We want a robot that prints the building layout straight onto bare concrete: wall lines, door openings and text. Our crews lose days on their knees with tape and chalk line, and a wall in the wrong place costs more than the machine. It's a premium tool, so good marks come before a low price. We'd build 20 a year for our own crews and a few contractors, and a site mechanic with hand tools should be able to mend it.

Marks have to be within 3 mm of the site's control points, with control targets up to 80 m away and nobody minding an instrument. Lettering should be at least 120 mm tall in one pass, printed at 0.4 m/s or faster, with 1 m/s between jobs. Rooms are tight, so it must be able to set off in any direction, sideways too. Expect dust, splashes, rough slabs and 5% ramps. It must stop by itself before a slab edge or an open shaft, even from full speed, and a red button must halt it within 300 mm. People will rest a hand on it, so allow for 100 N.

The crews already carry slide-on 18 V, 5 Ah tool packs, 113 x 75 x 64 mm. Please run it on those for 2.5 hours, and let us change one without shutting down. It should carry at least 0.75 litre of ink. To fit the vans and be lifted by one person, keep it within 600 mm wide, 700 long, 450 high and 25 kg.

---

**What the site asks of the machine**

I budget 18 kg. Added up, the pieces come nearer 20 kg by estimate, so I size the loads for 20, or 49 N on each of four wheels. A 5% ramp plus 3% rolling drag takes 20 x 9.81 x 0.08 = 16 N. The other load cases are a hand of 100 N and the robot driving itself into something.

**1. Setting off sideways: four powered casters**

Two driven wheels with idle casters are cheaper, but they must turn the robot first. With the head in front, its corner sweeps a circle of about 620 mm. Mecanum wheels do move sideways, but their open rollers pick up grit and shake the nozzles. I use four steered, driven wheels, each trailing its steering axis by 43 mm. Steering then pushes the body sideways while the wheel pushes it forwards, so it can start in any direction.

**2. Wheel and steering drives**

- Each wheel is a direct-drive hub motor: 0.5 N m rated, 1.5 N m peak. The ramp needs 16 / 4 x 0.045 = 0.18 N m. At 240 rpm the 90 mm tyre runs at 1.13 m/s. A geared motor would hold better when parked, but adds gears to seal at the floor.
- To steer, a tyre may have to be dragged sideways: 0.7 x 49 N x 0.043 m = 1.5 N m. A 26:1 gearmotor of 1 N m and a 20 to 48 tooth belt give 2.3 N m rated.
- The hollow 7075 shaft runs in two 6804 bearings, 47 mm apart. Braking drag and trail together give 34 N x 0.1125 m + 49 N x 0.043 m = 5.9 N m, or about 130 N on the upper bearing and 160 N on the lower. That is small for this size.
- An absolute encoder gives the steering angle. The leg is dowelled to its plate and the plate to the shaft, so the zero survives a refit.

**3. Tall letters in one pass: a row of valves**

One moving nozzle would have to cross the band for every 4.5 mm of travel: 89 times a second at 0.4 m/s, or about 12 m/s. I use 32 fixed solenoid valves at 4.5 mm pitch, which span 31 x 4.5 = 139.5 mm. The valves are 5.7 mm thick and don't fit in one row, so they stand in two staggered rows 5.2 mm apart.

A stainless manifold feeds them. At 1.7 bar its lid is pushed up with 0.17 x 1,230 mm² = 209 N, shared by ten M2.5 screws. The head is set by hand, with its nozzles 18 to 58 mm above the slab.

**4. Knowing where it is: two rangefinders that turn**

A single rangefinder could swing between two targets. Half a turn at 90°/s takes 2 s, in which the robot prints 0.8 m blind. Two rangefinders each hold a target, and they stand on a tower so that they see over the body, though each hides a narrow sector from the other.

Each turns on a 100:1 strain wave gear, chosen for its lack of backlash. An 18-bit encoder on the output has steps of 1.9 mm at 80 m. The rangefinders read to 1 mm, 250 times a second, so the robot moves 1.6 mm between readings while it prints.

The arms are printed nylon. A 100 N hand 5 mm from the end bends the 8 mm tongue over the tower's top plate: 100 x 68 / (58 x 8² / 6) = 11 MPa, against about 45 for PA12.

**5. Edges and stopping**

Eight slanted sensors under the base look at the floor 170 to 182 mm outside the steering axes. On the worst heading, with the wheels trailing, I find a spot 168 mm ahead of where the first tyre touches the slab. Braking at a grip of 0.6 takes 1.13² / (2 x 5.9) = 0.11 m, which leaves about 50 ms to react. In dust, at 0.4, it takes 0.16 m, so the controller caps speed at 1 m/s: 0.13 m, or 1 / (2 x 0.35 x 9.81) = 0.15 m down a 5% ramp. That leaves about 20 ms, of which a sensor takes 10.

If it reverses before the wheels have swung round, they lead by 43 mm, and the sensors see only 168 - 86 = 82 mm ahead of them, too little for a stop from full speed. Until they trail, the controller holds it to 0.5 m/s, from which a stop takes 0.5² / (2 x 0.35 x 9.81) = 0.04 m on the same ramp.

The red button opens two relays in series, and a relay on each driver shorts its motor.

**6. Body, packs and cooling**

A 6 mm aluminium base carries everything. Two channels between base and deck carry the tower. The walls are 2 mm sheet and the deck 3 mm, with printed corners over the steering drives.

The packs hang outside on the two sides, where they can be changed by hand. They set the width: 2 x (178 + 72) = 500 mm. Each has its own fuse and ideal diode, so either can carry the robot alone. Two fans draw air in through filters.

One person lifts the robot by two ledges, screwed under the base plate below the packs, where it balances by estimate. Handles on the deck would crowd the red button. At 25 kg each hand takes 25 x 9.81 / 2 = 123 N, 32 mm outside the base plate. The 4 mm ledge hangs there on two roots 17 mm wide: 123 x 32 / (2 x 17 x 4² / 6) = 43 MPa, against about 240 for the aluminium.

**7. Leads and hoses that move**

- The hub motors' leads run through the hollow axle, the leg and the steering shaft to an 18-circuit slip ring, so steering has no end.
- Rangefinder leads hang in loops. A pin and a loose dog stop each turret at 185° either way.
- Two 10 mm valve cables and the 6 x 4 mm ink hose loop from the head with length to spare for its height.

**Making twenty a year**

- Base, deck, walls, covers: laser-cut aluminium, bent where needed. Driver box: stainless sheet.
- Corners, tower, arms, docks, trays, clamps: PA12 printed from powder, with no tools to pay for.
- Legs, steering plates, carrying ledges, nozzle block, manifold: milled. Shafts, axles, hubs: turned; each hub's seats for magnets, bearing and tyre are cut in one chucking.
- Tyres: NBR from a simple two-part mould, 80 a year.
- Head case: sawn from an extrusion. Twenty robots use only 1.7 m a year, so the die is poorly used.
- Bought: motors, gears, bearings, encoders, valves, rangefinders, computer, pump.

**Putting it together, and mending it**

1. Build wheels and steering drives on the bench.
2. Screw trays and driver boards to the base, then the steering drives, legs, wheels and edge sensors.
3. Add cross members, power board, computer and ink parts.
4. Add corners, end walls, driver box and print head.
5. Fit the deck and plug in its leads through the open sides, then close these with the side walls and docks, and screw the carrying ledges under the base.
6. Plug in the finished tower and screw it down. Fit tank and packs, then calibrate.

For service, a side wall comes off to reach fuses and drivers, and a hatch opens over the ink filter. All ten axis motors use the same driver board.

**Against the brief**

- Marks within 3 mm, targets at 80 m: to be tested. Simply added, the steps above make 1.9 + 1 + 1.6 = 4.5 mm, over the limit, so how well the wheel encoders bridge the time between readings, and how the targets must stand, has to be worked out before release. Missed on a 5% ramp: 375 mm up, the rangefinders lean out 0.05 x 375 = 19 mm, and their beams pass 0.05 x 80 = 4 m above or below a target at 80 m. They need a tilt sensor and a powered tilt axis.
- Lettering 120 mm: met, 139.5 mm.
- Printing at 0.4 m/s: to be tested; each valve must fire 89 times a second.
- 1 m/s: met on the level, at the cap; down a dusty ramp, only if the stop at edges passes its test. The motors' rated speed gives 1.13 m/s.
- Any direction: met; sideways, the steering has 2.3 / 0.043 = 53 N a wheel, more than the tyre's grip of 0.7 x 49 = 34 N, and the ramp with its drag takes only 16 / 4 = 4 N.
- 5% ramp: met for driving, 0.18 of 0.5 N m.
- Stop at edges: to be tested, above all down a dusty ramp; small openings are missed.
- Red button, 300 mm: to be tested; I estimate 250 mm. Missed on a 5% fall.
- Hand of 100 N: met on the arms, to be tested on a rangefinder's end, where it levers on small bearings, and on the print head, whose height is held by friction.
- 2.5 hours: 2 x 90 Wh / 60 W = 3 h on paper; to be tested, as the 60 W is an estimate; brakes, scanners and tilt axes may add only 180 / 2.5 - 60 = 12 W. That is little for four brakes and the scanners, so their draw must be measured.
- Pack change while running: met; one pack gives the 16 A that the robot takes with all motors at their rating, through a 20 A fuse.
- Ink: met; the tank's cavity is 0.87 litre.
- Size: met; 501 mm wide with the wheels swung out, about 610 long over cables and wheels, 393 high. That is as drawn: brakes, scanners and tilt axes must still find room within 600 x 700 x 450.
- 25 kg: met by estimate as drawn, 18 to 20 kg. That leaves 25 - 20 = 5 kg for brakes, scanners and tilt axes, so it must be weighed with them. Two ledges under the packs serve as handles.
- Dust, splashes and rough slabs: to be tested.
- Mending with hand tools: met for modules and most boards, which are screwed and plugged; the ink valves are soldered to theirs, so each robot comes with a spare block with all 32.
- Price: not costed.

**Weak spots**

- There is no holding brake. It parks with its wheels crosswise; with them in line it creeps down a 5% fall, at up to about 80 mm/s by estimate. Each wheel needs a spring-applied brake, sized to end the red button's stop within 168 mm too. In dust this must be tested, as grip alone takes up to 0.15 m, and relays and brakes need time to act.
- A small opening between the sensors' spots can be missed, and the red button's stop is longer than the sensors' view. More sensors must watch each wheel's path.
- Nothing detects people or obstacles; the wheels can push with 4 x 1.5 / 0.045 = 133 N. Safety laser scanners must stop it before it touches anyone.
- There is no suspension, only 6 mm of rubber. On a rough slab one wheel can lift and lose its grip. How far body and tyres give must be worked out before release; if that is too little, one pair of wheels must hang on a rocker.
- The packs' rails must be gauged on a real pack before the docks are printed.

**Not yet safe beside people and shafts**

Still to be worked out are the brakes' torque and draw, the scanners' places and fields, the tilt axes' drives and sensors, and how many more edge sensors watch each wheel's path, and from where. The model that follows has none of these. They hold up its release, and so do the gauging of the packs' rails and two open questions: how exact the marks are, and how far body and tyres give on a rough slab.

design.py (build123d, millimetres) builds the pieces and their assembly, and ends with product, the parts list, where each made piece names the folder of its shop programs. Its other words: bodies: what moves as one, the first standing still; joins: how the copies of a body hold; joints: a tree, each at 0 in the pose drawn; stops: copies that meet at the end of a range; couples: gears, screws, belts and cables; followers: pushed along until they touch; rolls: how it runs on the floor; cables: drawn only; order: each copy with the way it comes from, and how far; show: about six seconds of the product at work; along: threaded on before the wire is fixed; yearly: how many are made in a year; spec: the ratings, loads, sizes and flows of such a product; drives: what moves each axis; tools: tool points with their payload; tolerances: datums, sizes and fits that matter, by piece. Part 1 of 5:

FILE: design.py
"""Construction layout marking robot: four steered hub-motor wheels, a valve-jet print head, two panning laser rangefinders."""
import math

from build123d import *


# ---------------------------------------------------------------- body (z from its underside)
GROUND_CLEAR = 105
HALF_W = 188
HALF_L = 200
BODY_H, BASE_T, DECK_T = 105, 6, 3
DECK_TOP = BODY_H + DECK_T
WALL_T, BEND_R, FLANGE_W, RELIEF_W, RELIEF_H = 2, 2, 17, 2, 5.5
CORNER, CORNER_WALL, CORNER_LUG_T = 60, 3, 8
STEER_X, STEER_Y = HALF_W - CORNER / 2, HALF_L - CORNER / 2
SIDE_X = 178  # the side walls stand back behind the corners
END_HALF, SIDE_HALF = HALF_W - CORNER, HALF_L - CORNER
END_FLANGE_HALF, SIDE_FLANGE_HALF = 99, 80
WALL_ROWS = [BASE_T / 2 + 24 * k for k in range(5)]  # the lowest row goes into the base plate's edge
WALL_COLUMNS = (109.5, 121.5)
SIDE_COLUMN = 134
END_SCREWS = [(s * x, z) for s in (-1, 1) for x in WALL_COLUMNS for z in WALL_ROWS]
SIDE_SCREWS = [(s * SIDE_COLUMN, z) for s in (-1, 1) for z in WALL_ROWS[::2]]
NUT_INSET, EDGE_THREAD = 10.5, 7
END_NUTS, SIDE_NUTS = (-91, 0, 91), (-25, 25)
DECK_SCREWS = [(x, s * (HALF_L - NUT_INSET)) for s in (-1, 1) for x in END_NUTS] + [(s * (SIDE_X - NUT_INSET), y) for s in (-1, 1) for y in SIDE_NUTS]
LID_BOSS = 23.5
LID_SCREWS = [(LID_BOSS, -LID_BOSS), (-LID_BOSS, LID_BOSS)]
FAN, FAN_T, FAN_HOLES, FAN_FILTER_T = 40, 10, 32, 3
FANS = [(-78, 36), (78, 36)]
VENT_Z = 60
VENTS = [(12 * k, VENT_Z) for k in range(-6, 7)]  # outlet slots in the rear wall
HOOD, VENT_MAT, HOOD_SCREWS = (176, 62, 14), (156, 52, 4), [(-83, VENT_Z), (83, VENT_Z)]
SHELL_T, SHELL_SEAT = 1.5, 3  # the wall of a printed cover, and what its screws hold down
RUBBER_T, SEAM_STRIP_W, SEAM_STRIP_ENDS = 1, 8, (9.5, 18.5)
CROSS_HALF, CROSS_FLANGE, CROSS_WINDOW = 88, 22, (58, 56)  # two cross members carry the tower
# Four holders under the base carry two edge sensors each. Their spots lie in the wheels' tracks, 170 to 182 outside the steering axes:
# on every heading one is 168 or more ahead of the first tyre, and a stop from full speed takes 150
CLIFF_HOLDERS = [(0, -186), (162, 0), (0, 186), (-162, 0)]
CLIFF_NOSE, CLIFF_SPLAY, CLIFF_DIP, CLIFF_L, CLIFF_WALL = (50, -19), 35, 23, 34, (5, 8)  # x and z; degrees; the wall's faces, from the nose
CLIFF_HOLDER_H, CLIFF_SCREWS, CLIFF_HOLE, CLIFF_WAY_D = 25, [(-20, 0), (20, 0)], 8.3, 13
# Two ledges under the packs, to lift the robot by; their roots pass the cliff sensor holders on both sides
LEDGE_X, LEDGE_Y, LEDGE_T, LEDGE_DROP = (146, 175, 196, 240), (65, 82, 50), 7, 3  # the drop clears the side wall and the pack
LEDGE_SCREWS = [(x, y) for x in (154, 168) for y in (-73.5, 73.5)]

# ---------------------------------------------------------------- packs (x out from the side wall, z from the pack's lower end)
# The pack is a DeWalt 20V MAX 5 Ah (DCB205), 113 x 75 x 64. Its maker publishes no sizes of the slide: rails, blades and catch are gauged on a pack
PACK_Y, PACK_Z = -20, -2
PACK_L, PACK_W, PACK_H, PACK_RIM = 113, 75, 64, 7
DOCK_T, DOCK_HALF, DOCK_LOW, DOCK_LEDGE, DOCK_FLARE = 8, 31, 30, 40, (2, 6)  # the mouth opens 2 on every side over 6
PACK_BACK, PACK_OUT = DOCK_T + 10, DOCK_T + PACK_H
RAIL_HALF, RAIL_NECK, RAIL_STEP, RAIL_PLAY = 26, 22.5, DOCK_T + 5, 0.3
DOCK_SCREWS, DOCK_SEAT = [(y, z) for y in (-18, 18) for z in (54, 92)], DOCK_T - 2
CONTACT_HALF, CONTACT_NECK, CONTACT_H, BLADE_Y, BLADE_T, BLADE_H, BLADE_X = 18, 14, 6, 12, 0.8, 14, (DOCK_T + 2, DOCK_T + 8)
PLUS_BLADE_Y = BLADE_Y  # the plus blade is the same one in both docks, so that a pack fits either
LATCH_HALF, LATCH_ROOT, LATCH_TOOTH, LATCH_BITE, LATCH_BUTTON = 10, 78, 98, 1.5, (26, 40, 4)

# ---------------------------------------------------------------- steering (x toward the gearmotor, z from the body's underside)
STEER_POSE = -37
STEER_BEARING = (20, 32, 7)  # 6804
LOW_BEARING_Z, HIGH_BEARING_Z = 4, 51
CARTRIDGE_D, CARTRIDGE_FLANGE_D, CARTRIDGE_FLANGE_T, CARTRIDGE_PCD, CARTRIDGE_PILOT = 38, 52, 8, 44, 33
MOTOR_PLATE_Z, MOTOR_PLATE_T, MOTOR_PLATE_R = 59, 4, 26
MOTOR_PLATE_TOP = MOTOR_PLATE_Z + MOTOR_PLATE_T
CLIP_GROOVE_D, CLIP_GROOVE_W, CLIP_T, CLIP_W, CLIP_LUG, CLIP_HOLE, CLIP_GAP = 33.7, 1.3, 1.2, 3.2, 5.4, 2.5, 6.6  # DIN 472 32 x 1.2
HUB_D, HUB_LOW, HUB_TOP, HUB_PCD, HUB_PILOT, HUB_PILOT_L = 36, -12, -3, 26, 18, 3
HUB_DOWELS, HUB_DOWEL_D, HUB_DOWEL_DEPTH = [(-13.5, 0)], 3, 5  # it clocks the leg to the key, and so to the encoder's zero
SHOULDER_D, SPACER_D, SHOULDER_BORE, SHAFT_BORE, SHAFT_TOP = 22, 23.5, 28.5, 12.5, 90  # the shoulder turns inside the circlip's lugs, which leave 22.9
V_RING_D, V_RING_SQUEEZE = 21.5, 0.4  # stretched 2% on the shoulder; its lip is bent back by the cartridge
SHAFT_RELIEF = (18.4, 81.5, 83.5)  # diameter, from, to: before the M20 x 1 thread
SHAFT_KEY, SHAFT_KEY_H, SHAFT_KEY_L, SHAFT_KEY_Z, SHAFT_KEY_DEPTH = 6, 4, 14, 72, 2.5  # DIN 6885-3, the low form, as the shaft is hollow
PULLEY_HUB_D, PULLEY_KEYWAY, STEER_RING = 30, 1.6, (48, 2)  # the hub is the pilot of the encoder's ring
BELT_PITCH, BELT_W, BELT_LAND, BELT_BACK = 3, 9, 0.38, 0.8  # HTD 3M, 225 long
BIG_TEETH, SMALL_TEETH, BELT_CENTRES = 48, 20, 60
PULLEY_Z, PULLEY_FLANGE_T, PULLEY_FACE = 64, 1.2, 10.3
PULLEY_TOP = PULLEY_Z + PULLEY_FACE + 2 * PULLEY_FLANGE_T
LOCKNUT_Z, SMALL_HUB_L = 83, 7.5
GEARMOTOR_D, GEARMOTOR_L, GEARMOTOR_BOSS, GEARMOTOR_PCD, GEARMOTOR_SHAFT, TENSION_TRAVEL = 42, 51, 22, 35, 8, 2
POSTS, POST_L = [(30, -22), (30, 22)], 30
ARM_Z, ARM_T = MOTOR_PLATE_TOP + POST_L, 2
READER_SCREWS = [(25, -5), (25, 5)]
SLIP_RING_L, SLIP_STUB_D, SLIP_STUB_FLAT, SLIP_TOP = 20, 7, 2.7, 96

# ---------------------------------------------------------------- leg (x along the axle, y toward the trailing wheel, z from the floor)
WHEEL_R, TRAIL = 45, 43
PLATE_LOW, PLATE_TOP = 80, GROUND_CLEAR + HUB_LOW
LEG_OUT, LEG_IN, LEG_FRONT, LEG_BACK, LEG_KNEE, LEG_BOSS_R = -38, -18, -18, 40, 46, 28
LEG_MID = (LEG_OUT + LEG_IN) / 2
LEG_SCREWS, LEG_DOWELS = [(LEG_MID, -10), (LEG_MID, 32)], [(LEG_MID, 10), (LEG_MID, 21)]
LEG_SCREW_SEAT, LEG_SCREW_BORE, LEG_THREAD, HUB_SCREW_SEAT, HUB_SCREW_BORE = 87, 9.5, 10, 86, 6
DOWEL_D, DOWEL_DEPTH, PLATE_WAY_D = 4, 8, 13
DOWEL_SLOT_L, DOWEL_SLOT_W = 6, DOWEL_D + 0.02  # the first dowel places the leg; the second only aims it, in a slot of the plate
TYRE_RELIEF_Y, TYRE_RELIEF_Z, SET_THREAD_R = 11, 85, 20  # a step under the plate clears the tyre; the set screws' threads start this far from the axle
LEAD_HOLE, LEAD_HOLE_D, LEAD_GROOVE_W, LEAD_GROOVE_DEPTH = (-2, 66), 8, 9, 8
LEG_COVER_T, LEG_COVER_THREAD, LEG_COVER_SCREWS = 1.5, 6, [(17, 47), (33, 62)]
WHEEL_READER_Y, WHEEL_READER = TRAIL - 23, (8, 20, 3.5)
WHEEL_READER_SCREWS, WHEEL_READER_SEAT, WHEEL_READER_THREAD = [(WHEEL_READER_Y, WHEEL_R + z) for z in (-7, 7)], 1.4, 5.3
GUARD_RIM, GUARD_H, GUARD_FLOOR, GUARD_WAY, FELT_T = (64, 58), 3.2, 1.2, 2, 2  # the felt is squeezed 10%
GUARD_SCREWS = [(TRAIL + 12, WHEEL_R + z) for z in (-12, 12)]

# ---------------------------------------------------------------- wheel (z along the axle, from the middle of the tread)
TYRE_W, TYRE_EDGE, CUP_D, CUP_END, SLEEVE_D, SLEEVE_SLOTS, SLEEVE_SLOT_R = 20, 1.5, 78, 35, 84, 26, 13
WHEEL_BEARING = (12, 28, 8)  # 6001
INNER_BEARING_Z, OUTER_BEARING_Z = -11.5, 22.5
INNER_BEARING_TOP, AXLE_END = INNER_BEARING_Z + WHEEL_BEARING[2], OUTER_BEARING_Z + WHEEL_BEARING[2]
AXLE_START, AXLE_COLLAR_D, AXLE_BORE, AXLE_BORE_END, AXLE_FLAT, AXLE_SET_Z = -30, 16, 7, 2.5, 5.3, -24
AXLE_LEAD_Z, AXLE_KEY, AXLE_KEY_L, AXLE_KEY_Z, AXLE_KEY_DEPTH = -0.5, 3, 10, 10, 1.8
AXLE_LEAD_D, AXLE_FLAT_L, AXLE_THREAD, COVER_THREAD, RETAINER_THREAD = 5, 6, 9, 7, 5
MAGNET_D, MAGNET_L, STATOR_D, STATOR_L, STATOR_SLOTS, MAGNET_POLES = 64, 13, 56, 12, 18, 20
AIR_GAP, MAGNET_T, TOOTH_W = 0.5, 1.3, 3.4  # behind the magnets the ring is steel
COVER_D, COVER_OUT, RIM_PCD = 82, -13, 71
FACE_T, LOBES, RETAINER_LOBE, CAP_LOBE = 2, 6, (25, 30.5), (21, 26.5)  # radius in the valley and at the tip
RIM_SCREWS, CAP_PCD, CAP_SCREWS, SCREW_RING = 12, 22, 8, (27, 17, 1)
WAVE_WASHER, COVER_SLIDE = (27.6, 23, 0.3, 1.4), 0.01  # outside, inside, sheet, fitted height (2.7 free); the cover's bearing slides in its seat
WHEEL_RING = (52, 40, 1)  # the encoder's magnet ring

# ---------------------------------------------------------------- driver box and head carrier (y forward from the front wall, z from the floor)
SLOT_PLATE_GAP, SLOT_PLATE_T, SLOT_PLATE_HALF, SLOT_PLATE_Z = 3, 3, 83, (92, 207)
SLOT_X, SLOT_SCREW_Z = 74.5, (116, 190)
SLOTS = ((101, SLOT_SCREW_Z[0]), (159, 197))  # the lower slots end on their screws, which keeps the lower angled plug above the steering leg's sweep
BOX_BACK = SLOT_PLATE_GAP + SLOT_PLATE_T
BOX_HALF, BOX_Z, BOX_FRONT, BOX_T, BOX_RELIEF = 65, (96, 204), 35, 1, 0.3
COLUMN_SCREWS, COVER_TOP_SCREWS = [[(x, z) for x in (-30, 30)] for z in (103, 197)]  # the lower pair holds the carrier's column too
BOX_SCREWS = COLUMN_SCREWS + COVER_TOP_SCREWS
SOCKET_Y, VALVE_SOCKET_Z, DATA_SOCKET_Z = 22.5, (171, 111), (163, 182)
ELBOW_X, ELBOW_SIZE = 30, (33, 34, 32)  # the angled plugs: from the box's side; wide, deep, high
CARRIER_Y, CARRIER_Z, CARRIER_HALF, CARRIER_LEG_W, CARRIER_SCREW_Z = (36, 48), (133, 153), 82, 16, 143
COLUMN_HALF, COLUMN_LOW, HEIGHT_SCREW_Z, HEIGHT_SCREW_Y = 50, 58, (70, 90), 43
COLUMN_WINDOW, COLUMN_SEAT = 36, 45
HEAD_RANGE = (-30, 10)  # drawn raised; 30 lower the nozzles stand 18 above the slab

# ---------------------------------------------------------------- print head (z from the nozzle face)
HEAD_Y, HEAD_Z = -274, 48
HEAD_W, HEAD_R, HEAD_WALL = 156, 21, 2.5
HEAD_END = HEAD_W / 2 - HEAD_R
NOZZLE_FLANGE_T, CASE_TOP, CAP_T = 2.5, 87, 4
HEAD_TOP = CASE_TOP + CAP_T
RIB_PITCH, RIB_COUNT, RIB_W, RIB_DEPTH = 2.6, 8, 1.2, 0.6
PORTS, PORT_R = [(sx * 68.7, sy * 11.7) for sx in (-1, 1) for sy in (-1, 1)], 3.2
NOZZLES, NOZZLE_PITCH, NOZZLE_ROW = 32, 4.5, 2.6
VALVES = [((k - (NOZZLES - 1) / 2) * NOZZLE_PITCH, NOZZLE_ROW * (1 if k % 2 else -1)) for k in range(NOZZLES)]
VALVE_D, VALVE_L, VALVE_Z, VALVE_STUB, VALVE_PIN_X = 5.7, 21, 1.5, 1.6, 1.9
BLOCK_TOP, BLOCK_HALF, BLOCK_END, BLOCK_NOSE = VALVE_Z + VALVE_L, 10.5, 74, 6.8
VALVE_STUB_HOLE, VALVE_PIN_HOLE, FEED_HOLE, FEED_DEPTH = 1.8, 0.7, 1.9, 5.5
VALVE_SEAT_D, NOZZLE_HOLE, STACK_THREAD, PORT_THREAD, MANIFOLD_THREAD = 5.8, 2.6, 8, 8, 7
PCB_T = 1.6
MANIFOLD_Z, MANIFOLD_H, MANIFOLD_FLOOR, CHANNEL_W, CHANNEL_END = BLOCK_TOP + PCB_T + 4, 10, 3.5, 5.5, 68
GASKET_CORD, GASKET_SPAN, GASKET_GROOVE, MANIFOLD_LID_T = 1, 8.6, (1.5, 0.75), 4  # the lid seats on metal, and squeezes the O-ring 25%
SEAL_PLATE_T, SEAL_HOLE, O_RING, O_RING_SEAT = 1, 2, (1.5, 1), (3.2, 1.3)  # bore and cord, squeezed 20%; diameter and depth
MANIFOLD_LID_Z, SEAT_LEAD_IN = MANIFOLD_Z + MANIFOLD_H, 0.3
GUIDES, GUIDE_D, GUIDE_L, GUIDE_DEPTH, GUIDE_HOLE = [(-47.25, -7.5), (47.25, 7.5)], 2.5, 20, 6, 2.6  # two dowels lead the manifold before the valves' tubes meet it
STACK_SCREWS = [(s * x, s * -7.5) for s in (-1, 1) for x in (-56.25, 51.75)]
MANIFOLD_SCREWS = [(x, y) for x in (-27, 0, 27) for y in (-7.5, 7.5)]
PLUGS, SOCKET_FLANGE, SOCKET_SCREW_PITCH, SOCKET_BORE = [(-34, 0), (34, 0)], 34, 26, 22
INK_INLET, PURGE_BUTTON, COUPLING_THREAD = (65, 0), (57, -12.5), 7
RISER_D, RISER_BORE, RISER_SPIGOT, RISER_HEAD, RISER_TOP = 8, 4, 6, (12, 14), HEAD_TOP + 0.5  # a rigid pipe from the manifold's lid through the cap
POST_D, POST_H, POST_FOOT, POST_THREAD, POST_CENTRE = 21, 33, (24.5, 5), 12, 2
CLAMP_Z, CLAMP_HALF, CLAMP_FRONT, CLAMP_BACK, CLAMP_CHAMFER = (59, 92), 83, -31, 26, 18
CLAMP_SCREW_R, CLAMP_SCREW_Z, CLAMP_SEAT, CLAMP_NUT, CLAMP_SLIT = 24.4, (66, 85), -16, 9, 1
EAR_T, EAR_Z, EAR_PLAY = 10, (3, 83), 0.2  # the play comes off each ear's inner face; the height screws take it up
CAP_TAB_X, CAP_TAB_W, CAP_TAB_OUT = 40, 20, 3  # the head hangs by two tabs of its cap in the clamp

# ---------------------------------------------------------------- tower (z from the deck)
TOWER_Y, TOWER_HALF, TOWER_CHAMFER, TOWER_WALL = -40, 49, 14, 4
FOOT_SIZE, TOWER_TOP, TOP_T = (140, 110, 8), 106, 6
FOOT_SCREWS = [(x, y) for x in (-60, 60) for y in (-42, 42)]
CROSS_Y = 54  # the cross members' webs, from the tower's middle
TOWER_BOSSES = [(x, y) for x in (-37, 37) for y in (-37, 37)]
CLIP_INSERT_Z, TOWER_LEAD_Z, TOWER_LEAD_D = 91, 78, 16  # the side holes pass an M12 plug
TOP_HALF, TOP_CHAMFER = 66, 17
ARM_SCREWS = [(x, y) for x in (46, 60) for y in (-20, 20)]
PAN_X, PAN_POSE = 100, (146, 25)
PAN_ARM_HALF, PAN_ARM_ROOT, PAN_ARM_END, PAN_ARM_TOP, PAN_ARM_LOW = 29, 40, 139, 120, (100, 90.5)

# ---------------------------------------------------------------- pan drive (z from the case's lower end)
PAN_Z, PAN_CASE, PAN_WALL, PAN_H = 71, 40, 2, 64
PAN_BLOCK, PAN_CAP = [PAN_CASE - 2 * PAN_WALL - play for play in (0.2, 0.6)]
PAN_SCREW_X, PAN_SCREW_Z, PAN_MOUNT_Z = 14, (12.5, 60.5), 40
PAN_BEARING = (15, 24, 5)  # 6802, a matched pair: the clamp washer draws the inner rings together, and so preloads it
PAN_BEARING_Z, PAN_RECESS_D = 49, 33.2
PAN_RECESS_Z = PAN_BEARING_Z + 2 * PAN_BEARING[2]
STRAIN_WAVE_CUP_OD = 30  # circular spline outer diameter, h7
STRAIN_WAVE_CUP_W = 4  # circular spline width
STRAIN_WAVE_CUP_PCD = 25.5  # its bolt circle
STRAIN_WAVE_CUP_N = 6  # its screws, class 12.9; some makers drill 16 from size 17 up
STRAIN_WAVE_CUP_HOLE = 2.2  # its screw holes
STRAIN_WAVE_CUP_L = 22.1  # length over all
STRAIN_WAVE_CUP_PD = 20.32  # pitch diameter of the teeth
STRAIN_WAVE_CUP_BOSS = 12.5  # output boss diameter
STRAIN_WAVE_CUP_BORE = 5  # output boss bore, H7
STRAIN_WAVE_CUP_BPCD = 9  # output bolt circle
STRAIN_WAVE_CUP_BN = 6  # output screws
STRAIN_WAVE_CUP_BHOLE = 2.2  # output screw holes
STRAIN_WAVE_CUP_P = 3.1  # how far the input hub stands above the circular spline
STRAIN_WAVE_CUP_HUB = 8.3  # input hub diameter
STRAIN_WAVE_CUP_SHAFT = 3  # motor shaft bore, H7
STRAIN_WAVE_CUP_KEY = 0  # keyway width; 0: held by set screws alone
STRAIN_WAVE_CUP_KH = 0  # keyway depth in the hub
STRAIN_WAVE_CUP_SET = 2  # set screws in the hub, two at 90 degrees
SPLINE_D, SPLINE_W = STRAIN_WAVE_CUP_OD, STRAIN_WAVE_CUP_W
CUP_L, CUP_BOSS_T, CUP_ROOM = STRAIN_WAVE_CUP_L - STRAIN_WAVE_CUP_P - SPLINE_W, 1.7, 21.4
PAN_WASHER_T, SPLINE_PILOT = 4, 1.5  # the washer bears on its rim alone, and keeps the flexspline's boss flat
SPLINE_TOP = PAN_BEARING_Z - PAN_WASHER_T - CUP_L
SPLINE_LOW = SPLINE_TOP - SPLINE_W
PAN_MOTOR_Z, PAN_MOTOR_D, PAN_MOTOR_L, PAN_MOTOR_PCD, PAN_MOTOR_BOSS, PAN_FLANGE_D, PAN_FLANGE_T = 18, 20, 15, 14, 8, 32, 2.5
WAVE_SET_Z, WAVE_SET_ANGLES = SPLINE_LOW - STRAIN_WAVE_CUP_P / 2, (-45, 45)
PAN_ENCODER_PCD, PAN_HEAD_D, PAN_HEAD_Z, PAN_HEAD_PCD, PAN_PILOT_D = 28.6, 35, (64.5, 67.5), 28, 10
PAN_LEAD_W, PAN_LEAD_X, PAN_LEAD_D, PAN_PLUG_H, PAN_FLANGE_BORE = 4, 15.6, 6, 17, 20.5
PAN_RELIEF_D, PAN_RELIEF_H = 31, 2  # room in the end cap for the heads of the spline screws
CUP_THREAD, PAN_FACE_THREAD, PAN_MOUNT_THREAD = 4, 4.7, 6
# End stop: a pin under the sensor plate takes a loose dog along, until one of its pegs meets the case, at 185 degrees either way.
DOG_HEADINGS, DOG_SWING, DOG_RING, DOG_T, DOG_PEG, DOG_LUG_W = (45, 135), 14, (40, 35.6), 3.2, (5, 5, 27.5), 6  # peg: diameter, length, radius
STOP_PIN_R, STOP_PIN_D, STOP_PIN_L = 33, 4, 8
STOP_PIN_HOLE = STOP_PIN_D - 0.02  # the pin, ISO 2338 m6, hangs by its press fit alone
SENSOR_PLATE = (53, 110, 5)
FINDER_L, FINDER_W, FINDER_H, FINDER_FOOT_T, FINDER_FACE_T, FINDER_SLANT = 106, 41, 36, 3.5, 3, (37, -1)
FINDER_SCREWS = [(x, y) for x in (-23.5, 23.5) for y in (-38, 25)]
FINDER_LENS, FINDER_LASER, FINDER_SOCKET = (3.5, 18.5), (-6.5, 14.5), (10, 23)

# ---------------------------------------------------------------- on the deck
STOP_BUTTON, POWER_BUTTON, ANTENNA = (-149, -72), (-154, -100), (106, 92)
GLAND_PLATE_AT, GLAND_PLATE, GLAND_PLATE_HOLES, GLAND_PLATE_SCREWS = (152, -72), (38, 60, 3), [(-9, -11), (-9, 11)], [(5, -23), (5, 23)]
DECK_GLANDS = [(-100, -148), (-60, -115), (-30, 65)]  # ink line (a palm's width from the stop button), print lead, suction
SPARE_PORT, DECK_SOCKET_D, DECK_PLUG_Z, DECK_PLUG_L = (108, -110), 10, 14, 24
DECK_SOCKETS, SENSOR_SOCKETS = [(-52, 27), (-76, 27)], [(-13, TOWER_Y), (13, TOWER_Y)]  # left pan motor, left rangefinder; both pans' sensors, under the tower
HATCH_AT, HATCH_OPENING, HATCH, HATCH_SCREWS = (0, 149), (130, 46), (152, 62, 2), [(x, y) for x in (-70.5, 70.5) for y in (-22, 22)]  # over the ink filter
TANK_AT, TANK, TANK_R = (39, 65), (100, 70, 142), 10

# ---------------------------------------------------------------- inside
TRAY_T, BOSS_H, BOSS_D, HOLE_INSET = 2, 9, 6.5, 4
DRIVER, CONTROLLER, POWER_BOARD, VALVE_DRIVER = (82, 48), (72, 60), (150, 84), (104, 72)
DRIVER_TRAY_X, DRIVER_ROWS, PAN_DRIVER_X, POWER_Y = 134, (-78.5, -29, 29, 78.5), 63, -141
DRIVER_TRAY_SCREWS, CONTROL_TRAY_SCREWS, POWER_TRAY_SCREWS = [(0, -73.5), (0, 73.5)], [(-63, 0), (63, 0)], [(-45, 0), (45, 0)]
DRIVER_PLUGS = {"bus in": (-13, -18), "bus out": (13, -18), "motor": (35, -3), "sensor": (-37, 0), "absolute": (-25, 20)}
CONTROL_PLUGS = {"power": (-9, -25.5), "host": (-19, 25.5), "finder 2": (-3, 25.5), "finder 1": (14, 25.5), "ink": (31.5, 0),
                 "cliff 1": (-31.5, -6), "cliff 2": (-24.5, -6), "cliff 3": (-24.5, 6), "cliff 4": (-31.5, 6)}
POWER_PLUGS = {"pack 1": (-69, -4), "pack 2": (69, -4), "print": (-54, -37), "fan 1": (-38, -37), "button": (-27, -37), "pump": (14, -37), "host": (26, -37), "fan 2": (38, -37),
               "bus 1": (-54, 36), "bus 2": (54, 36), "bus 3": (-28, 36), "control": (-1, 37), "stop": (20.5, 37), "brake": (34, 36)}
RESISTOR_AT, RESISTOR, RESISTOR_SCREWS, RESISTOR_TAG = (102, -170), (27, 14), [(-9.15, -9.9), (9.15, 9.9)], 24
VALVE_DRIVER_Z, VALVE_DRIVER_PLUGS = 150, {"valves 1": (35, 15), "valves 2": (35, -15), "data": (-46, 3), "service": (-46, 21)}
VALVE_BOARD_HALF, VALVE_BOARD_PLUGS = 17.5, [(-30, 14), (30, -14)]
COMPUTER_AT, COMPUTER, COMPUTER_SCREWS = (-54, 70), (68, 90, 32), [(x, y) for x in (-26, 26) for y in (-36, 36)]
COMPUTER_SOCKETS = {"power": (-30, -24), "serial": (-30, 0), "antenna": (-30, 24)}
SOCKET_H, SOCKET_SCREWS = 40, [(-30, 0), (30, 0)]
INK_TRAY_Y, INK_TRAY, INK_TRAY_SCREWS = 150, (170, 56, 12), [(x, y) for x in (-40, 40) for y in (-19, 19)]
PUMP_X, FILTER_X, DAMPER_X, INK_FEET, FILTER_D, FILTER_L, FILTER_Z = -69, 0, 62, [(0, -20), (0, 20)], 22, 28, 78
LUER_D, LUER_PORT, LUER_GRIP, LUER_L = 7.8, 7, 5, 14  # Luer lock, ISO 80369-7: thread, length of the port, of it in the nut, and of the coupling

# ---------------------------------------------------------------- standard sizes
PITCH = {2: 0.4, 2.5: 0.45, 3: 0.5, 4: 0.7, 5: 0.8, 6: 1, 8: 1}  # M8 is the fine thread of fittings
CLEARANCE = {2: 2.4, 2.5: 2.9, 3: 3.4, 4: 4.5, 5: 5.5, 6: 6.6}
HEAD_DIAMETER = {2: 3.8, 2.5: 4.5, 3: 5.5, 4: 7, 5: 8.5, 6: 10}  # ISO 4762
BUTTON_HEAD = {2.5: (4.7, 1.4), 3: (5.7, 1.65), 4: (7.6, 2.2), 5: (9.5, 2.75)}  # ISO 7380
SUNK_HEAD = 2.24  # times the thread, ISO 10642
CLINCH_HOLE, INSERT_L, TAPPING_PILOT = {3: 4.2, 4: 5.4}, {2.5: 4, 3: 4, 4: 6}, 2.3
M2_CLOSE, M2_THREAD = 2.2, 5  # close clearance hole, usual depth of thread
SLIP, PRESS = 0.03, 0.012  # what a shaft or spigot lacks in a slip fit, and a bearing's seat in a press fit (M7)

CENTRE = [(0, 0)]
CUT = Mode.SUBTRACT
FACE_ON, SIDE_ON = Plane.XZ, Plane.YZ  # (x, z) with heights toward -y; (y, z) with heights toward +x


# ================================================================ features
def circle_of(pcd, count, start=0):
    """Spots on a bolt circle."""
    return [(pcd / 2 * math.cos(a), pcd / 2 * math.sin(a)) for a in (math.radians(start + 360 * k / count) for k in range(count))]


def corners_of(width, height):
    return [(sx * width / 2, sy * height / 2) for sx, sy in ((-1, -1), (1, -1), (1, 1), (-1, 1))]


def shifted(spots, *origins):
    return [(ox + x, oy + y) for ox, oy in origins for x, y in spots]


def outline(corners):
    """A face inside corners (x, y) or (x, y, radius)."""
    marks = []
    for before, here, after in zip([corners[-1], *corners], corners, [*corners[1:], corners[0]]):
        p, radius = Vector(*here[:2]), here[2] if len(here) > 2 else 0
        a, b = (Vector(*before[:2]) - p).normalized(), (Vector(*after[:2]) - p).normalized()
        half = math.radians(a.get_angle(b)) / 2
        marks.append([p + a * radius / math.tan(half), p + (a + b).normalized() * radius * (1 / math.sin(half) - 1), p + b * radius / math.tan(half)] if radius else [p])
    return joined(marks)


def wrapped(circles):
    """A face inside a band laid anticlockwise round circles (x, y, radius)."""
    normals = [math.atan2(b[1] - a[1], b[0] - a[0]) - math.acos((a[2] - b[2]) / math.dist(a[:2], b[:2])) for a, b in zip(circles, [*circles[1:], circles[0]])]
    marks = []
    for (x, y, r), start, end in zip(circles, [normals[-1], *normals], normals):
        sweep = (end - start) % math.tau
        marks.append([Vector(x + r * math.cos(start + f * sweep), y + r * math.sin(start + f * sweep)) for f in ((0, 0.5, 1) if r else (0,))])
    return joined(marks)


def joined(marks):
    """A face from points and three-point arcs, with straight lines between them."""
    edges = []
    for mark, following in zip(marks, [*marks[1:], marks[0]]):
        edges += [Edge.make_three_point_arc(*mark)] if len(mark) == 3 else []
        edges += [Edge.make_line(mark[-1], following[0])] if (mark[-1] - following[0]).length > 1e-6 else []
    return Face(Wire(edges))


def oblong(width, height, radius=0, at=(0, 0)):
    return outline([(x, y, radius) for x, y in shifted(corners_of(width, height), at)])


def slot(a, b, width):
    return wrapped([(*a, width / 2), (*b, width / 2)])


def octagon(half_x, half_y, corner, radius=0):
    quarter = [(half_x, half_y - corner), (half_x - corner, half_y)]
    return outline([(sx * x, sy * y, radius) for sx, sy in ((1, 1), (-1, 1), (-1, -1), (1, -1)) for x, y in quarter[::sx * sy]])


def hexagon(flats, turn=0):
    return outline(circle_of(flats / math.cos(math.radians(30)), 6, turn))


def arc_slot(radius, width, start, end, at=(0, 0)):
    """A curved slot with round ends."""
    spot = lambda r, a: Vector(at[0] + r * math.cos(math.radians(a)), at[1] + r * math.sin(math.radians(a)))
    tip, out, mid = math.degrees(width / 2 / radius), width / 2, (start + end) / 2
    nose = lambda a, way: spot(radius, a) + (spot(1, a + 90 * way) - Vector(*at)) * out
    start, end = start + tip, end - tip
    return joined([[spot(radius + out, a) for a in (start, mid, end)], [spot(radius + out, end), nose(end, 1), spot(radius - out, end)],
                   [spot(radius - out, a) for a in (end, mid, start)], [spot(radius - out, start), nose(start, -1), spot(radius + out, start)]])


def pad(faces, low, high, on=Plane.XY, mode=Mode.ADD):
    """Extrudes one sketch or several between two heights over a plane."""
    extrude([on.offset(min(low, high)) * f for f in (faces if isinstance(faces, list) else [faces])], abs(high - low), dir=on.z_dir, mode=mode)


def block(x0, x1, y0, y1, z0, z1, mode=Mode.ADD):
    with Locations(((x0 + x1) / 2, (y0 + y1) / 2, (z0 + z1) / 2)):
        Box(abs(x1 - x0), abs(y1 - y0), abs(z1 - z0), mode=mode)


def rods(d, low, high, spots=CENTRE, on=Plane.XY, mode=Mode.ADD):
    with Locations(*[on.location * Pos(x, y, (low + high) / 2) for x, y in spots]):
        Cylinder(d / 2, abs(high - low), mode=mode)


def holes(d, low, high, spots=CENTRE, on=Plane.XY):
    rods(d, low, high, spots, on, CUT)


def tapped(d, mouth, end, spots=CENTRE, on=Plane.XY):
    """Blind threads, with the tap drill three pitches deeper."""
    holes(d, mouth, end, spots, on)
    holes(d - PITCH[d], end, end + math.copysign(3 * PITCH[d], end - mouth), spots, on)


def countersunk(d, mouth, end, spots=CENTRE, on=Plane.XY):
    """Through holes for ISO 10642 heads."""
    depth, way = (SUNK_HEAD * d - CLEARANCE[d]) / 2, math.copysign(1, end - mouth)
    holes(CLEARANCE[d], mouth, end, spots, on)
    with Locations(*[on.location * Pos(x, y, mouth + way * depth / 2) * Rot(90 - 90 * way, 0, 0) for x, y in spots]):
        Cone(SUNK_HEAD * d / 2, CLEARANCE[d] / 2, depth, mode=CUT)


def insert_holes(d, mouth, way, spots, on=Plane.XY, deeper=2):
    """Seats for heat-set inserts, with room for the screw's tip behind them."""
    holes(d + 1, mouth, mouth + way * INSERT_L[d], spots, on)
    holes(d + 0.4, mouth, mouth + way * (INSERT_L[d] + deeper), spots, on)


def section(outer, inner=None):
    """The closed half section (radius, z) of a round piece. outer and inner: corners (diameter, z) or (diameter, z, chamfer), z rising."""
    inner = inner or [(0, outer[0][1]), (0, outer[-1][1])]
    corners = [(Vector(c[0] / 2, c[1]), c[2] if len(c) > 2 else 0) for c in [*outer, *inner[::-1]]]
    points = []
    for (before, _), (here, size), (after, _) in zip([corners[-1], *corners], corners, [*corners[1:], corners[0]]):
        points += [here + (other - here).normalized() * size for other in (before, after)] if size else [here]
    return [(p.X, p.Y) for p, q in zip(points, [*points[1:], points[0]]) if (p - q).length > 1e-6]


def turned(outer, inner=None, on=Plane.XY, mode=Mode.ADD):
    revolve(on * (Plane.XZ * outline(section(outer, inner))), Axis(on.origin, on.z_dir), mode=mode)


def tube(outside, inside, low, high, on=Plane.XY, mode=Mode.ADD):
    turned([(outside, low), (outside, high)], [(inside, low), (inside, high)], on, mode)


def bend(corner, ways, leg, half, thickness=WALL_T, radius=BEND_R, on=SIDE_ON):
    """A right-angled bend and its flange. corner: where the outer faces meet; ways: the signs of the flange's run and of the sheet's inside."""
    (u, v), (a, b), out = corner, ways, radius + thickness
    pad(outline([(u, v + b * out), (u, v, out), (u + a * leg, v), (u + a * leg, v + b * thickness),
                 (u + a * thickness, v + b * thickness, radius), (u + a * thickness, v + b * out)]), *half, on)


def barb(on, root, sunk=0):
    """A barbed stub for hose 6 x 4, along a plane's normal."""
    turned([(4, root - sunk), (4, root + 6), (4.6, root + 6), (3.6, root + 9)], [(2.5, root - sunk), (2.5, root + 9)], on)


def luer_port(on, root):
    """A female Luer lock along a plane's normal; its cone is left out"""
    turned([(LUER_D, root), (LUER_D, root + LUER_PORT, 0.5)], [(2.5, root), (2.5, root + LUER_PORT)], on)


def reamed(d, mouth, end, spots):
    """Blind holes for dowels, with the drill a little deeper."""
    holes(d, mouth, end, spots)
    holes(d - 0.2, end, end + math.copysign(0.6, end - mouth), spots)


def board_holes(size):
    return corners_of(size[0] - 2 * HOLE_INSET, size[1] - 2 * HOLE_INSET)


# ================================================================ standard parts
def hex_socket(d, top, depth):
    pad(hexagon({2: 1.5, 2.5: 2, 3: 2.5, 4: 3, 5: 4, 6: 5}[d] if d > 1.9 else d), top - depth, top, mode=CUT)


def make_cap_screw(d, length):
    with BuildPart() as screw:
        turned([(d, -length, 0.12 * d), (d, 0), (HEAD_DIAMETER[d], 0), (HEAD_DIAMETER[d], d, 0.1 * d)])
        hex_socket(d, d, 0.55 * d)
    return screw.part


def make_button_screw(d, length):
    across, high = BUTTON_HEAD[d]
    with BuildPart() as screw:
        turned([(d, -length, 0.12 * d), (d, 0), (across, 0), (across, 0.15 * high), (0.85 * across, 0.55 * high), (0.52 * across, high)])
        pad(hexagon(0.62 * d), 0.35 * high, high, mode=CUT)
    return screw.part


def make_sunk_screw(d, length):
    with BuildPart() as screw:
        turned([(d, -length, 0.1 * d), (d, -(SUNK_HEAD - 1) * d / 2), (SUNK_HEAD * d, 0)])
        pad(hexagon(0.62 * d), -0.44 * d, 0, mode=CUT)
    return screw.part


def make_tapping_screw(length):
    with BuildPart() as screw:
        turned([(0.6, -length), (2.9, 2.3 - length), (2.9, 0), (5.5, 0), (5.5, 1.4), (3.6, 2.4)])
        pad([oblong(2.8, 0.6)], 1.1, 2.4, mode=CUT)
        pad([oblong(0.6, 2.8)], 1.1, 2.4, mode=CUT)
    return screw.part


def make_set_screw(d, length):
    with BuildPart() as screw:
        turned([(d, -length, 0.12 * d), (d, 0)])
        pad(hexagon(d / 2), -0.4 * length, 0, mode=CUT)
    return screw.part


def make_ring(outside, inside, low, high):
    """A washer, spacer sleeve, insert or magnet ring."""
    with BuildPart() as ring:
        tube(outside, inside, low, high)
    return ring.part


def make_o_ring(bore, cord):
    with BuildPart() as ring:
        Torus((bore + cord) / 2, cord / 2)
    return ring.part


def make_lead_bush(hole, length):
    with BuildPart() as bush:
        turned([(hole - SLIP, -length), (hole - SLIP, 0), (hole + 2.5, 0), (hole + 2.5, 1, 0.2)], [(hole - 1.2, -length), (hole - 1.2, 1)])
    return bush.part


def make_insert(d):
    return make_ring(d + 1, d, -INSERT_L[d], 0)


def make_nut(d, flats, height):
    with BuildPart() as nut:
        pad(hexagon(flats), 0, height)
        turned([(1.155 * flats, 0, 0.06 * flats), (1.155 * flats, height, 0.06 * flats)], [(d, 0), (d, height)], mode=Mode.INTERSECT)
    return nut.part


def make_clinch_nut(d):
    across, high = {3: (6.3, 1.5), 4: (7.9, 2)}[d]
    with BuildPart() as nut:
        turned([(CLINCH_HOLE[d], -0.9), (CLINCH_HOLE[d], 0), (across, 0), (across, high)], [(d, -0.9), (d, high)])
    return nut.part


def make_standoff(length, stud):
    with BuildPart() as post:
        pad(hexagon(5.5), 0, length)
        rods(3, -stud, 0)
        holes(3, length - 8, length)
    return post.part


def make_dowel(d, length):
    with BuildPart() as pin:
        turned([(d, 0, 0.1 * d), (d, length, 0.1 * d)])
    return pin.part


def make_key(width, height, length):
    with BuildPart() as key:
        pad(slot((0, (width - length) / 2), (0, (length - width) / 2), width), 0, height)
    return key.part


def make_bearing_ring(size, outer):
    bore, outside, width = size
    split = bore + 0.32 * (outside - bore)
    with BuildPart() as ring:
        if outer:
            turned([(outside, 0, 0.3), (outside, width, 0.3)], [(outside - 3, 0), (outside - 3, 0.3), (split + 0.2, 0.3), (split + 0.2, width - 0.3), (outside - 3, width - 0.3), (outside - 3, width)])
        else:
            turned([(split, 0), (split, width)], [(bore, 0, 0.3), (bore, width, 0.3)])
    return ring.part


# ================================================================ body
CORNER_SIGNS = [(-1, -1), (1, -1), (1, 1), (-1, 1)]
STEER_AXES = [(sx * STEER_X, sy * STEER_Y) for sx, sy in CORNER_SIGNS]
TOWER_SCREWS = shifted(FOOT_SCREWS, (0, TOWER_Y))
TRAY_SCREWS = [*shifted(DRIVER_TRAY_SCREWS, (-DRIVER_TRAY_X, 0), (DRIVER_TRAY_X, 0)), *shifted(CONTROL_TRAY_SCREWS, (0, TOWER_Y)), *shifted(POWER_TRAY_SCREWS, (0, POWER_Y)),
               *shifted(SOCKET_SCREWS, TANK_AT), *shifted(INK_TRAY_SCREWS, (0, INK_TRAY_Y))]
HOLDER_PLACES = [Pos(x, y) * Rot(0, 0, 180 + 90 * k) for k, (x, y) in enumerate(CLIFF_HOLDERS)]
BASE_THREADS = [*TRAY_SCREWS, *shifted(RESISTOR_SCREWS, RESISTOR_AT), *[tuple((place * Pos(*at)).position)[:2] for place in HOLDER_PLACES for at in CLIFF_SCREWS]]
DECK_THREADS = shifted(GLAND_PLATE_SCREWS, GLAND_PLATE_AT) + shifted(HATCH_SCREWS, HATCH_AT)


def mirrored_round(quarter):
    """A whole outline from its corners in the quarter of +x and +y."""
    return outline([(sx * x, sy * y, *rest) for sx, sy in ((1, 1), (-1, 1), (-1, -1), (1, -1)) for x, y, *rest in quarter[::sx * sy]])


def make_base_plate():
    ear, side, end = CORNER_WALL + 0.3, SIDE_X - WALL_T, HALF_L - WALL_T
    with BuildPart() as plate:
        pad(mirrored_round([(side, SIDE_HALF + ear), (HALF_W - ear, SIDE_HALF + ear, 1), (HALF_W - ear, HALF_L - ear, 1), (END_HALF - 0.3, HALF_L - ear), (END_HALF - 0.3, end)]), 0, BASE_T)
        holes(CARTRIDGE_D + 0.3, 0, BASE_T, STEER_AXES)
        holes(CLEARANCE[3], 0, BASE_T, shifted(circle_of(CARTRIDGE_PCD, 4, 45), *STEER_AXES) + shifted(COMPUTER_SCREWS, COMPUTER_AT))
        holes(3, 0, BASE_T, BASE_THREADS)
        holes(CLEARANCE[4], 0, BASE_T, TOWER_SCREWS)
        holes(4, 0, BASE_T, [(s * x, y) for s in (-1, 1) for x, y in LEDGE_SCREWS])
        holes(CLIFF_WAY_D, 0, BASE_T, CLIFF_HOLDERS)
        for s in (-1, 1):
            tapped(3, s * end, s * (end - EDGE_THREAD), [p for p in END_SCREWS if p[1] < BASE_T], FACE_ON)
            tapped(3, s * side, s * (side - EDGE_THREAD), [p for p in SIDE_SCREWS if p[1] < BASE_T], SIDE_ON)
    return plate.part


def make_carrying_ledge():
    """The ledge toward +x, about the body's middle; a hand goes under it."""
    (root, web, bevel, tip), (inner, outer, grip) = LEDGE_X, LEDGE_Y
    half = [(tip, grip, 15), (bevel, outer, 20), (root, outer, 5), (root, inner, 5), (web, inner, 5)]
    with BuildPart() as ledge:
        pad(outline(half + [(x, -y, r) for x, y, r in half[::-1]]), -LEDGE_T, 0)
        fillet(ledge.edges().group_by(Axis.Z)[0], 2)
        block(SIDE_X - WALL_T, tip + 1, -outer - 1, outer + 1, -LEDGE_DROP, 1, CUT)
        countersunk(4, -LEDGE_T, 0, LEDGE_SCREWS)
    return ledge.part


def wall(half, flange_half, screws, nuts):
    """A wall with its outer face on y = 0, and a flange for the deck between two reliefs."""
    block(-half, half, 0, WALL_T, 0, BODY_H)
    block(-flange_half - RELIEF_W, flange_half + RELIEF_W, 0, WALL_T, BODY_H - RELIEF_H, BODY_H, CUT)
    block(-flange_half, flange_half, 0, WALL_T, BODY_H - RELIEF_H, BODY_H - WALL_T - BEND_R)
    bend((0, BODY_H), (1, -1), FLANGE_W, (-flange_half, flange_half))
    holes(CLEARANCE[3], -WALL_T, 0, screws, FACE_ON)
    holes(CLINCH_HOLE[3], BODY_H - WALL_T, BODY_H, [(x, NUT_INSET) for x in nuts])


FAN_SCREWS = shifted(corners_of(FAN_HOLES, FAN_HOLES), *FANS)
SLOT_SCREWS = [(s * SLOT_X, z) for s in (-1, 1) for z in SLOT_SCREW_Z]


def make_front_wall():
    with BuildPart() as sheet:
        wall(END_HALF, END_FLANGE_HALF, END_SCREWS, END_NUTS)
        pad([arc_slot(r, 4, a + 70 / r, a + 90 - 70 / r, fan) for fan in FANS for r in (9.5, 16) for a in (45, 135, 225, 315)], -WALL_T, 0, FACE_ON, CUT)  # fan grilles
        holes(CLEARANCE[3], -WALL_T, 0, FAN_SCREWS, FACE_ON)
        holes(CLINCH_HOLE[4], -WALL_T, 0, shifted(SLOT_SCREWS, (0, -GROUND_CLEAR)), FACE_ON)
    return sheet.part


def make_rear_wall():
    with BuildPart() as sheet:
        wall(END_HALF, END_FLANGE_HALF, END_SCREWS, END_NUTS)
        pad([slot((x, z - 20), (x, z + 20), 4) for x, z in VENTS], -WALL_T, 0, FACE_ON, CUT)
        holes(CLINCH_HOLE[3], -WALL_T, 0, HOOD_SCREWS, FACE_ON)
    return sheet.part


def make_vent_hood():
    """It is open only downward; its ribs hold the filter mat on the slots."""
    (wide, high, deep), (mat_w, mat_h, mat_t) = HOOD, VENT_MAT
    with BuildPart() as hood:
        pad(oblong(wide, high, 3, (0, VENT_Z)), 0, deep, FACE_ON)
        pad(oblong(mat_w, mat_h, 0, (0, VENT_Z)), 0, mat_t - 1, FACE_ON, CUT)
        for tall, start in ((mat_h, mat_t - 1), (high, mat_t + 1)):  # the mat stands on a sill
            pad([oblong(mat_w / 5 - SHELL_T, tall, 0, (k * mat_w / 5, VENT_Z + (mat_h - tall) / 2)) for k in range(-2, 3)], start, deep - SHELL_T, FACE_ON, CUT)
        holes(CLEARANCE[3], 0, deep, HOOD_SCREWS, FACE_ON)
        holes(6.4, SHELL_SEAT, deep, HOOD_SCREWS, FACE_ON)
    return hood.part


def make_vent_mat():
    with BuildPart() as mat:
        pad(oblong(*VENT_MAT[:2], 0, (0, VENT_Z)), 0, VENT_MAT[2], FACE_ON)
    return mat.part


def side_wall(hand):
    docks = [(hand * PACK_Y, PACK_Z)]
    with BuildPart() as sheet:
        wall(SIDE_HALF, SIDE_FLANGE_HALF, SIDE_SCREWS, SIDE_NUTS)
        holes(CLINCH_HOLE[3], -WALL_T, 0, shifted(DOCK_SCREWS, *docks), FACE_ON)
        pad([oblong(2 * CONTACT_NECK + 2, CONTACT_H + 2, 1, (x, z + DOCK_LEDGE + CONTACT_H / 2)) for x, z in docks], -WALL_T, 0, FACE_ON, CUT)
    return sheet.part


def make_left_wall():
    return side_wall(-1)


def make_right_wall():
    return side_wall(1)


CROSS_NUTS = [(x, CROSS_Y - y) for x, y in FOOT_SCREWS if y > 0]
CROSS_WINDOWS = [(x, (BODY_H - BASE_T) / 2) for x in (-40, 40)]


def make_cross_member():
    """A channel with its web's outer face on y = 0."""
    height, edge = BODY_H - BASE_T, WALL_T + BEND_R
    with BuildPart() as sheet:
        block(-CROSS_HALF, CROSS_HALF, 0, WALL_T, edge, height - edge)
        bend((0, 0), (1, 1), CROSS_FLANGE, (-CROSS_HALF, CROSS_HALF))
        bend((0, height), (1, -1), CROSS_FLANGE, (-CROSS_HALF, CROSS_HALF))
        pad([oblong(*CROSS_WINDOW, 10, at) for at in CROSS_WINDOWS], -WALL_T, 0, FACE_ON, CUT)
        holes(CLINCH_HOLE[4], 0, height, CROSS_NUTS)
    return sheet.part

def make_edge_strip():
    """A U-section round a window, to keep the loom off the sheet's edge."""
    grown = lambda by: oblong(CROSS_WINDOW[0] + 2 * by, CROSS_WINDOW[1] + 2 * by, 10 + by)
    with BuildPart() as strip:
        pad(grown(2.5) - grown(-0.8), -WALL_T - 0.8, 0.8, FACE_ON)
        pad(grown(3) - grown(0), 0.15 - WALL_T, -0.15, FACE_ON, CUT)  # its lips pinch the sheet
    return strip.part


def make_corner_housing():
    """The corner at +x, +y, about its steering axis."""
    out, inner = CORNER / 2, CORNER / 2 - CORNER_WALL
    end, side = out - WALL_T, SIDE_X - WALL_T - STEER_X
    with BuildPart() as housing:
        pad(outline([(-out, out), (-out, inner), (inner, inner), (inner, -inner), (side + 0.2, -inner), (side + 0.2, -out), (out, -out, 1.5), (out, out, 1.5)]), 0, BODY_H)
        pad(oblong(29, CORNER_LUG_T, 0, (-out - 10.5, end - CORNER_LUG_T / 2)), BASE_T, BODY_H)  # lug behind the end wall
        pad(outline([(side, -42), (side, -out), (side + 1, -out), (side + 1, -inner), (side - 5, -inner), (side - CORNER_LUG_T, -out), (side - CORNER_LUG_T, -42)]), BASE_T, BODY_H)  # lug behind the side wall
        pad([oblong(9, 9, 2, spot) for spot in [*LID_SCREWS, (LID_BOSS, LID_BOSS)]], BASE_T, BODY_H)
        insert_holes(3, -end, 1, [(x - STEER_X, z) for x, z in END_SCREWS if x > 0 and z > BASE_T], FACE_ON, CORNER_LUG_T - INSERT_L[3])
        insert_holes(3, side, -1, [(y - STEER_Y, z) for y, z in SIDE_SCREWS if y > 0 and z > BASE_T], SIDE_ON, CORNER_LUG_T - INSERT_L[3])
        insert_holes(3, BODY_H, -1, LID_SCREWS)
    return housing.part


def make_mirrored_corner_housing():
    return mirror(make_corner_housing(), Plane.YZ)


def make_corner_lid():
    out = CORNER / 2
    with BuildPart() as lid:
        pad(outline([(-out, -out), (out, -out, 1.5), (out, out, 1.5), (-out, out, 1.5)]), 0, DECK_T)
        countersunk(3, DECK_T, 0, LID_SCREWS)
    return lid.part


def make_deck():
    seam = 0.4
    with BuildPart() as deck:
        pad(mirrored_round([(SIDE_X, SIDE_HALF - seam, 1), (END_HALF - seam, SIDE_HALF - seam), (END_HALF - seam, HALF_L, 1)]), 0, DECK_T)
        holes(CLEARANCE[3], 0, DECK_T, DECK_SCREWS)
        holes(CLEARANCE[4], 0, DECK_T, TOWER_SCREWS)
        holes(16.2, 0, DECK_T, [STOP_BUTTON])
        holes(12.2, 0, DECK_T, [POWER_BUTTON, SPARE_PORT, *DECK_GLANDS, *SENSOR_SOCKETS])
        holes(DECK_SOCKET_D + 0.2, 0, DECK_T, DECK_SOCKETS)
        holes(6.5, 0, DECK_T, [ANTENNA])
        holes(3, 0, DECK_T, DECK_THREADS)
        pad([slot(*shifted(GLAND_PLATE_HOLES, GLAND_PLATE_AT), 19), oblong(TANK[0] + 2, TANK[1] + 2, TANK_R + 1, TANK_AT), oblong(*HATCH_OPENING, 6, HATCH_AT)], 0, DECK_T, mode=CUT)
    return deck.part


def make_filter_hatch():
    with BuildPart() as hatch:
        pad(oblong(*HATCH[:2], 6), 0, HATCH[2])
        holes(CLEARANCE[3], 0, HATCH[2], HATCH_SCREWS)
    return hatch.part


def make_tank_collar():
    """It closes the gap round the tank, which it wipes."""
    grown = lambda by: oblong(TANK[0] + 2 * by, TANK[1] + 2 * by, TANK_R + by)
    with BuildPart() as collar:
        pad(grown(6) - grown(-0.3), 0, RUBBER_T)
    return collar.part


def make_seam_strip():
    """It lies under the seams between the deck and a corner lid, about the steering axis."""
    (out, inner), (side, end) = (-(CORNER + s * SEAM_STRIP_W) / 2 for s in (1, -1)), SEAM_STRIP_ENDS
    with BuildPart() as strip:
        pad(outline([(out, out, 3), (side, out), (side, inner), (inner, inner, 1), (inner, end), (out, end)]), 0, RUBBER_T)
    return strip.part


def make_gland_plate():
    with BuildPart() as plate:
        pad(oblong(*GLAND_PLATE[:2], 6), 0, GLAND_PLATE[2])
        holes(DECK_SOCKET_D + 0.2, 0, GLAND_PLATE[2], GLAND_PLATE_HOLES)
        pad(oblong(4, 6, 1, (-4, -GLAND_PLATE[1] / 2)), 0, GLAND_PLATE[2], mode=CUT)  # a notch to lift it by
        holes(CLEARANCE[3], 0, GLAND_PLATE[2], GLAND_PLATE_SCREWS)
    return plate.part


def make_gland():
    with BuildPart() as gland:
        turned([(12, -7), (12, 7), (14, 7), (14, 13), (10, 16)])
        pad(hexagon(14), 0, 3)
        pad(hexagon(14), 6, 12)
        holes(7, -7, 16)
    return gland.part


def make_blanking_plug():
    with BuildPart() as plug:
        turned([(12, -6, 0.8), (12, 0), (15, 0), (15, 3, 0.8)])
        pad(oblong(10, 1.2), 1.8, 3, mode=CUT)
    return plug.part


def make_deck_socket():
    """M8 socket to IEC 61076-2-104."""
    with BuildPart() as socket:
        turned([(DECK_SOCKET_D, -10, 0.5), (DECK_SOCKET_D, 0)])
        pad(hexagon(12), 0, 3)
        holes(8, -3, 3)
    return socket.part


def make_deck_plug():
    """Its lead leaves along x."""
    with BuildPart() as plug:
        turned([(8, -3, 0.5), (8, 3.5), (10, 3.5, 0.4), (10, 9, 0.4), (9.4, 9), (9.4, DECK_PLUG_Z + 5.5, 1)])
        turned([(8.6, 0), (8.6, DECK_PLUG_L - 8), (7.4, DECK_PLUG_L)], on=SIDE_ON.shift_origin((0, 0, DECK_PLUG_Z)))
    return plug.part


def make_sensor_plug():
    """M12 plug to IEC 61076-2-101."""
    with BuildPart() as plug:
        turned([(15, 5, 0.5), (15, 16, 0.5), (13, 16), (13, 30), (7, 40)])
        holes(12, 5, 12)
    return plug.part


def make_fan_filter():
    with BuildPart() as mat:
        pad(oblong(FAN, FAN, 3), 0, FAN_FILTER_T)
        holes(FAN - 3, FAN_FILTER_T - 1, FAN_FILTER_T)
        holes(CLEARANCE[3], 0, FAN_FILTER_T, corners_of(FAN_HOLES, FAN_HOLES))
    return mat.part


def make_fan_frame():
    with BuildPart() as frame:
        pad(oblong(FAN, FAN, 3), 0, FAN_T)
        holes(FAN - 2, 0, FAN_T)
        pad(oblong(FAN - 1, 2.5), FAN_T - 1.5, FAN_T)
        pad(oblong(2.5, FAN - 1), FAN_T - 1.5, FAN_T)
        rods(18, FAN_T - 1.5, FAN_T)
        rods(3, 2, FAN_T - 1.5)
        holes(TAPPING_PILOT, 0, FAN_T, corners_of(FAN_HOLES, FAN_HOLES))
    return frame.part


def make_fan_impeller():
    with BuildPart() as impeller:
        rods(19, 1, FAN_T - 2)
        with Locations(*[Rot(0, 0, 360 * k / 7) * Pos(13, 0, 4.5) * Rot(40, 0, 0) for k in range(7)]):
            Box(10, 8, 0.8)
        holes(3, 2, FAN_T)
    return impeller.part


def make_cliff_sensor():
    with BuildPart() as sensor:
        turned([(8, 0, 0.5), (8, 28), (5, 28), (5, CLIFF_L)])
        holes(5, 0, 0.5)
    return sensor.part


def cliff_plane(s):
    """From a sensor's nose, with z toward its tail."""
    splay, dip = math.radians(CLIFF_SPLAY), math.radians(CLIFF_DIP)
    return Plane(origin=(s * CLIFF_NOSE[0], 0, CLIFF_NOSE[1]), x_dir=(math.cos(splay), -s * math.sin(splay), 0),
                 z_dir=(-s * math.sin(splay) * math.cos(dip), -math.cos(splay) * math.cos(dip), math.sin(dip)))


def holder_form(inset, face):
    with BuildPart(mode=Mode.PRIVATE) as form:
        pad(oblong(124 - 2 * inset, 47 - 2 * inset, 12 - inset, (0, -12.5)), inset - CLIFF_HOLDER_H, 0)
        for s in (-1, 1):
            split(bisect_by=cliff_plane(s).offset(face))
    return form.part


def make_cliff_sensor_holder():
    """A shell under the base plate, y outward; its two slanted walls aim the sensors."""
    outside, inside = holder_form(0, CLIFF_WALL[0]), holder_form(SHELL_T, CLIFF_WALL[1])
    with BuildPart() as holder:
        add(outside)
        add(inside, mode=CUT)
        rods(9.5, -CLIFF_HOLDER_H, 0, CLIFF_SCREWS)
        holes(CLEARANCE[3], -SHELL_SEAT, 0, CLIFF_SCREWS)
        holes(6.4, -CLIFF_HOLDER_H, -SHELL_SEAT, CLIFF_SCREWS)
        for s in (-1, 1):
            holes(CLIFF_HOLE, *CLIFF_WALL, on=cliff_plane(s))
    return holder.part
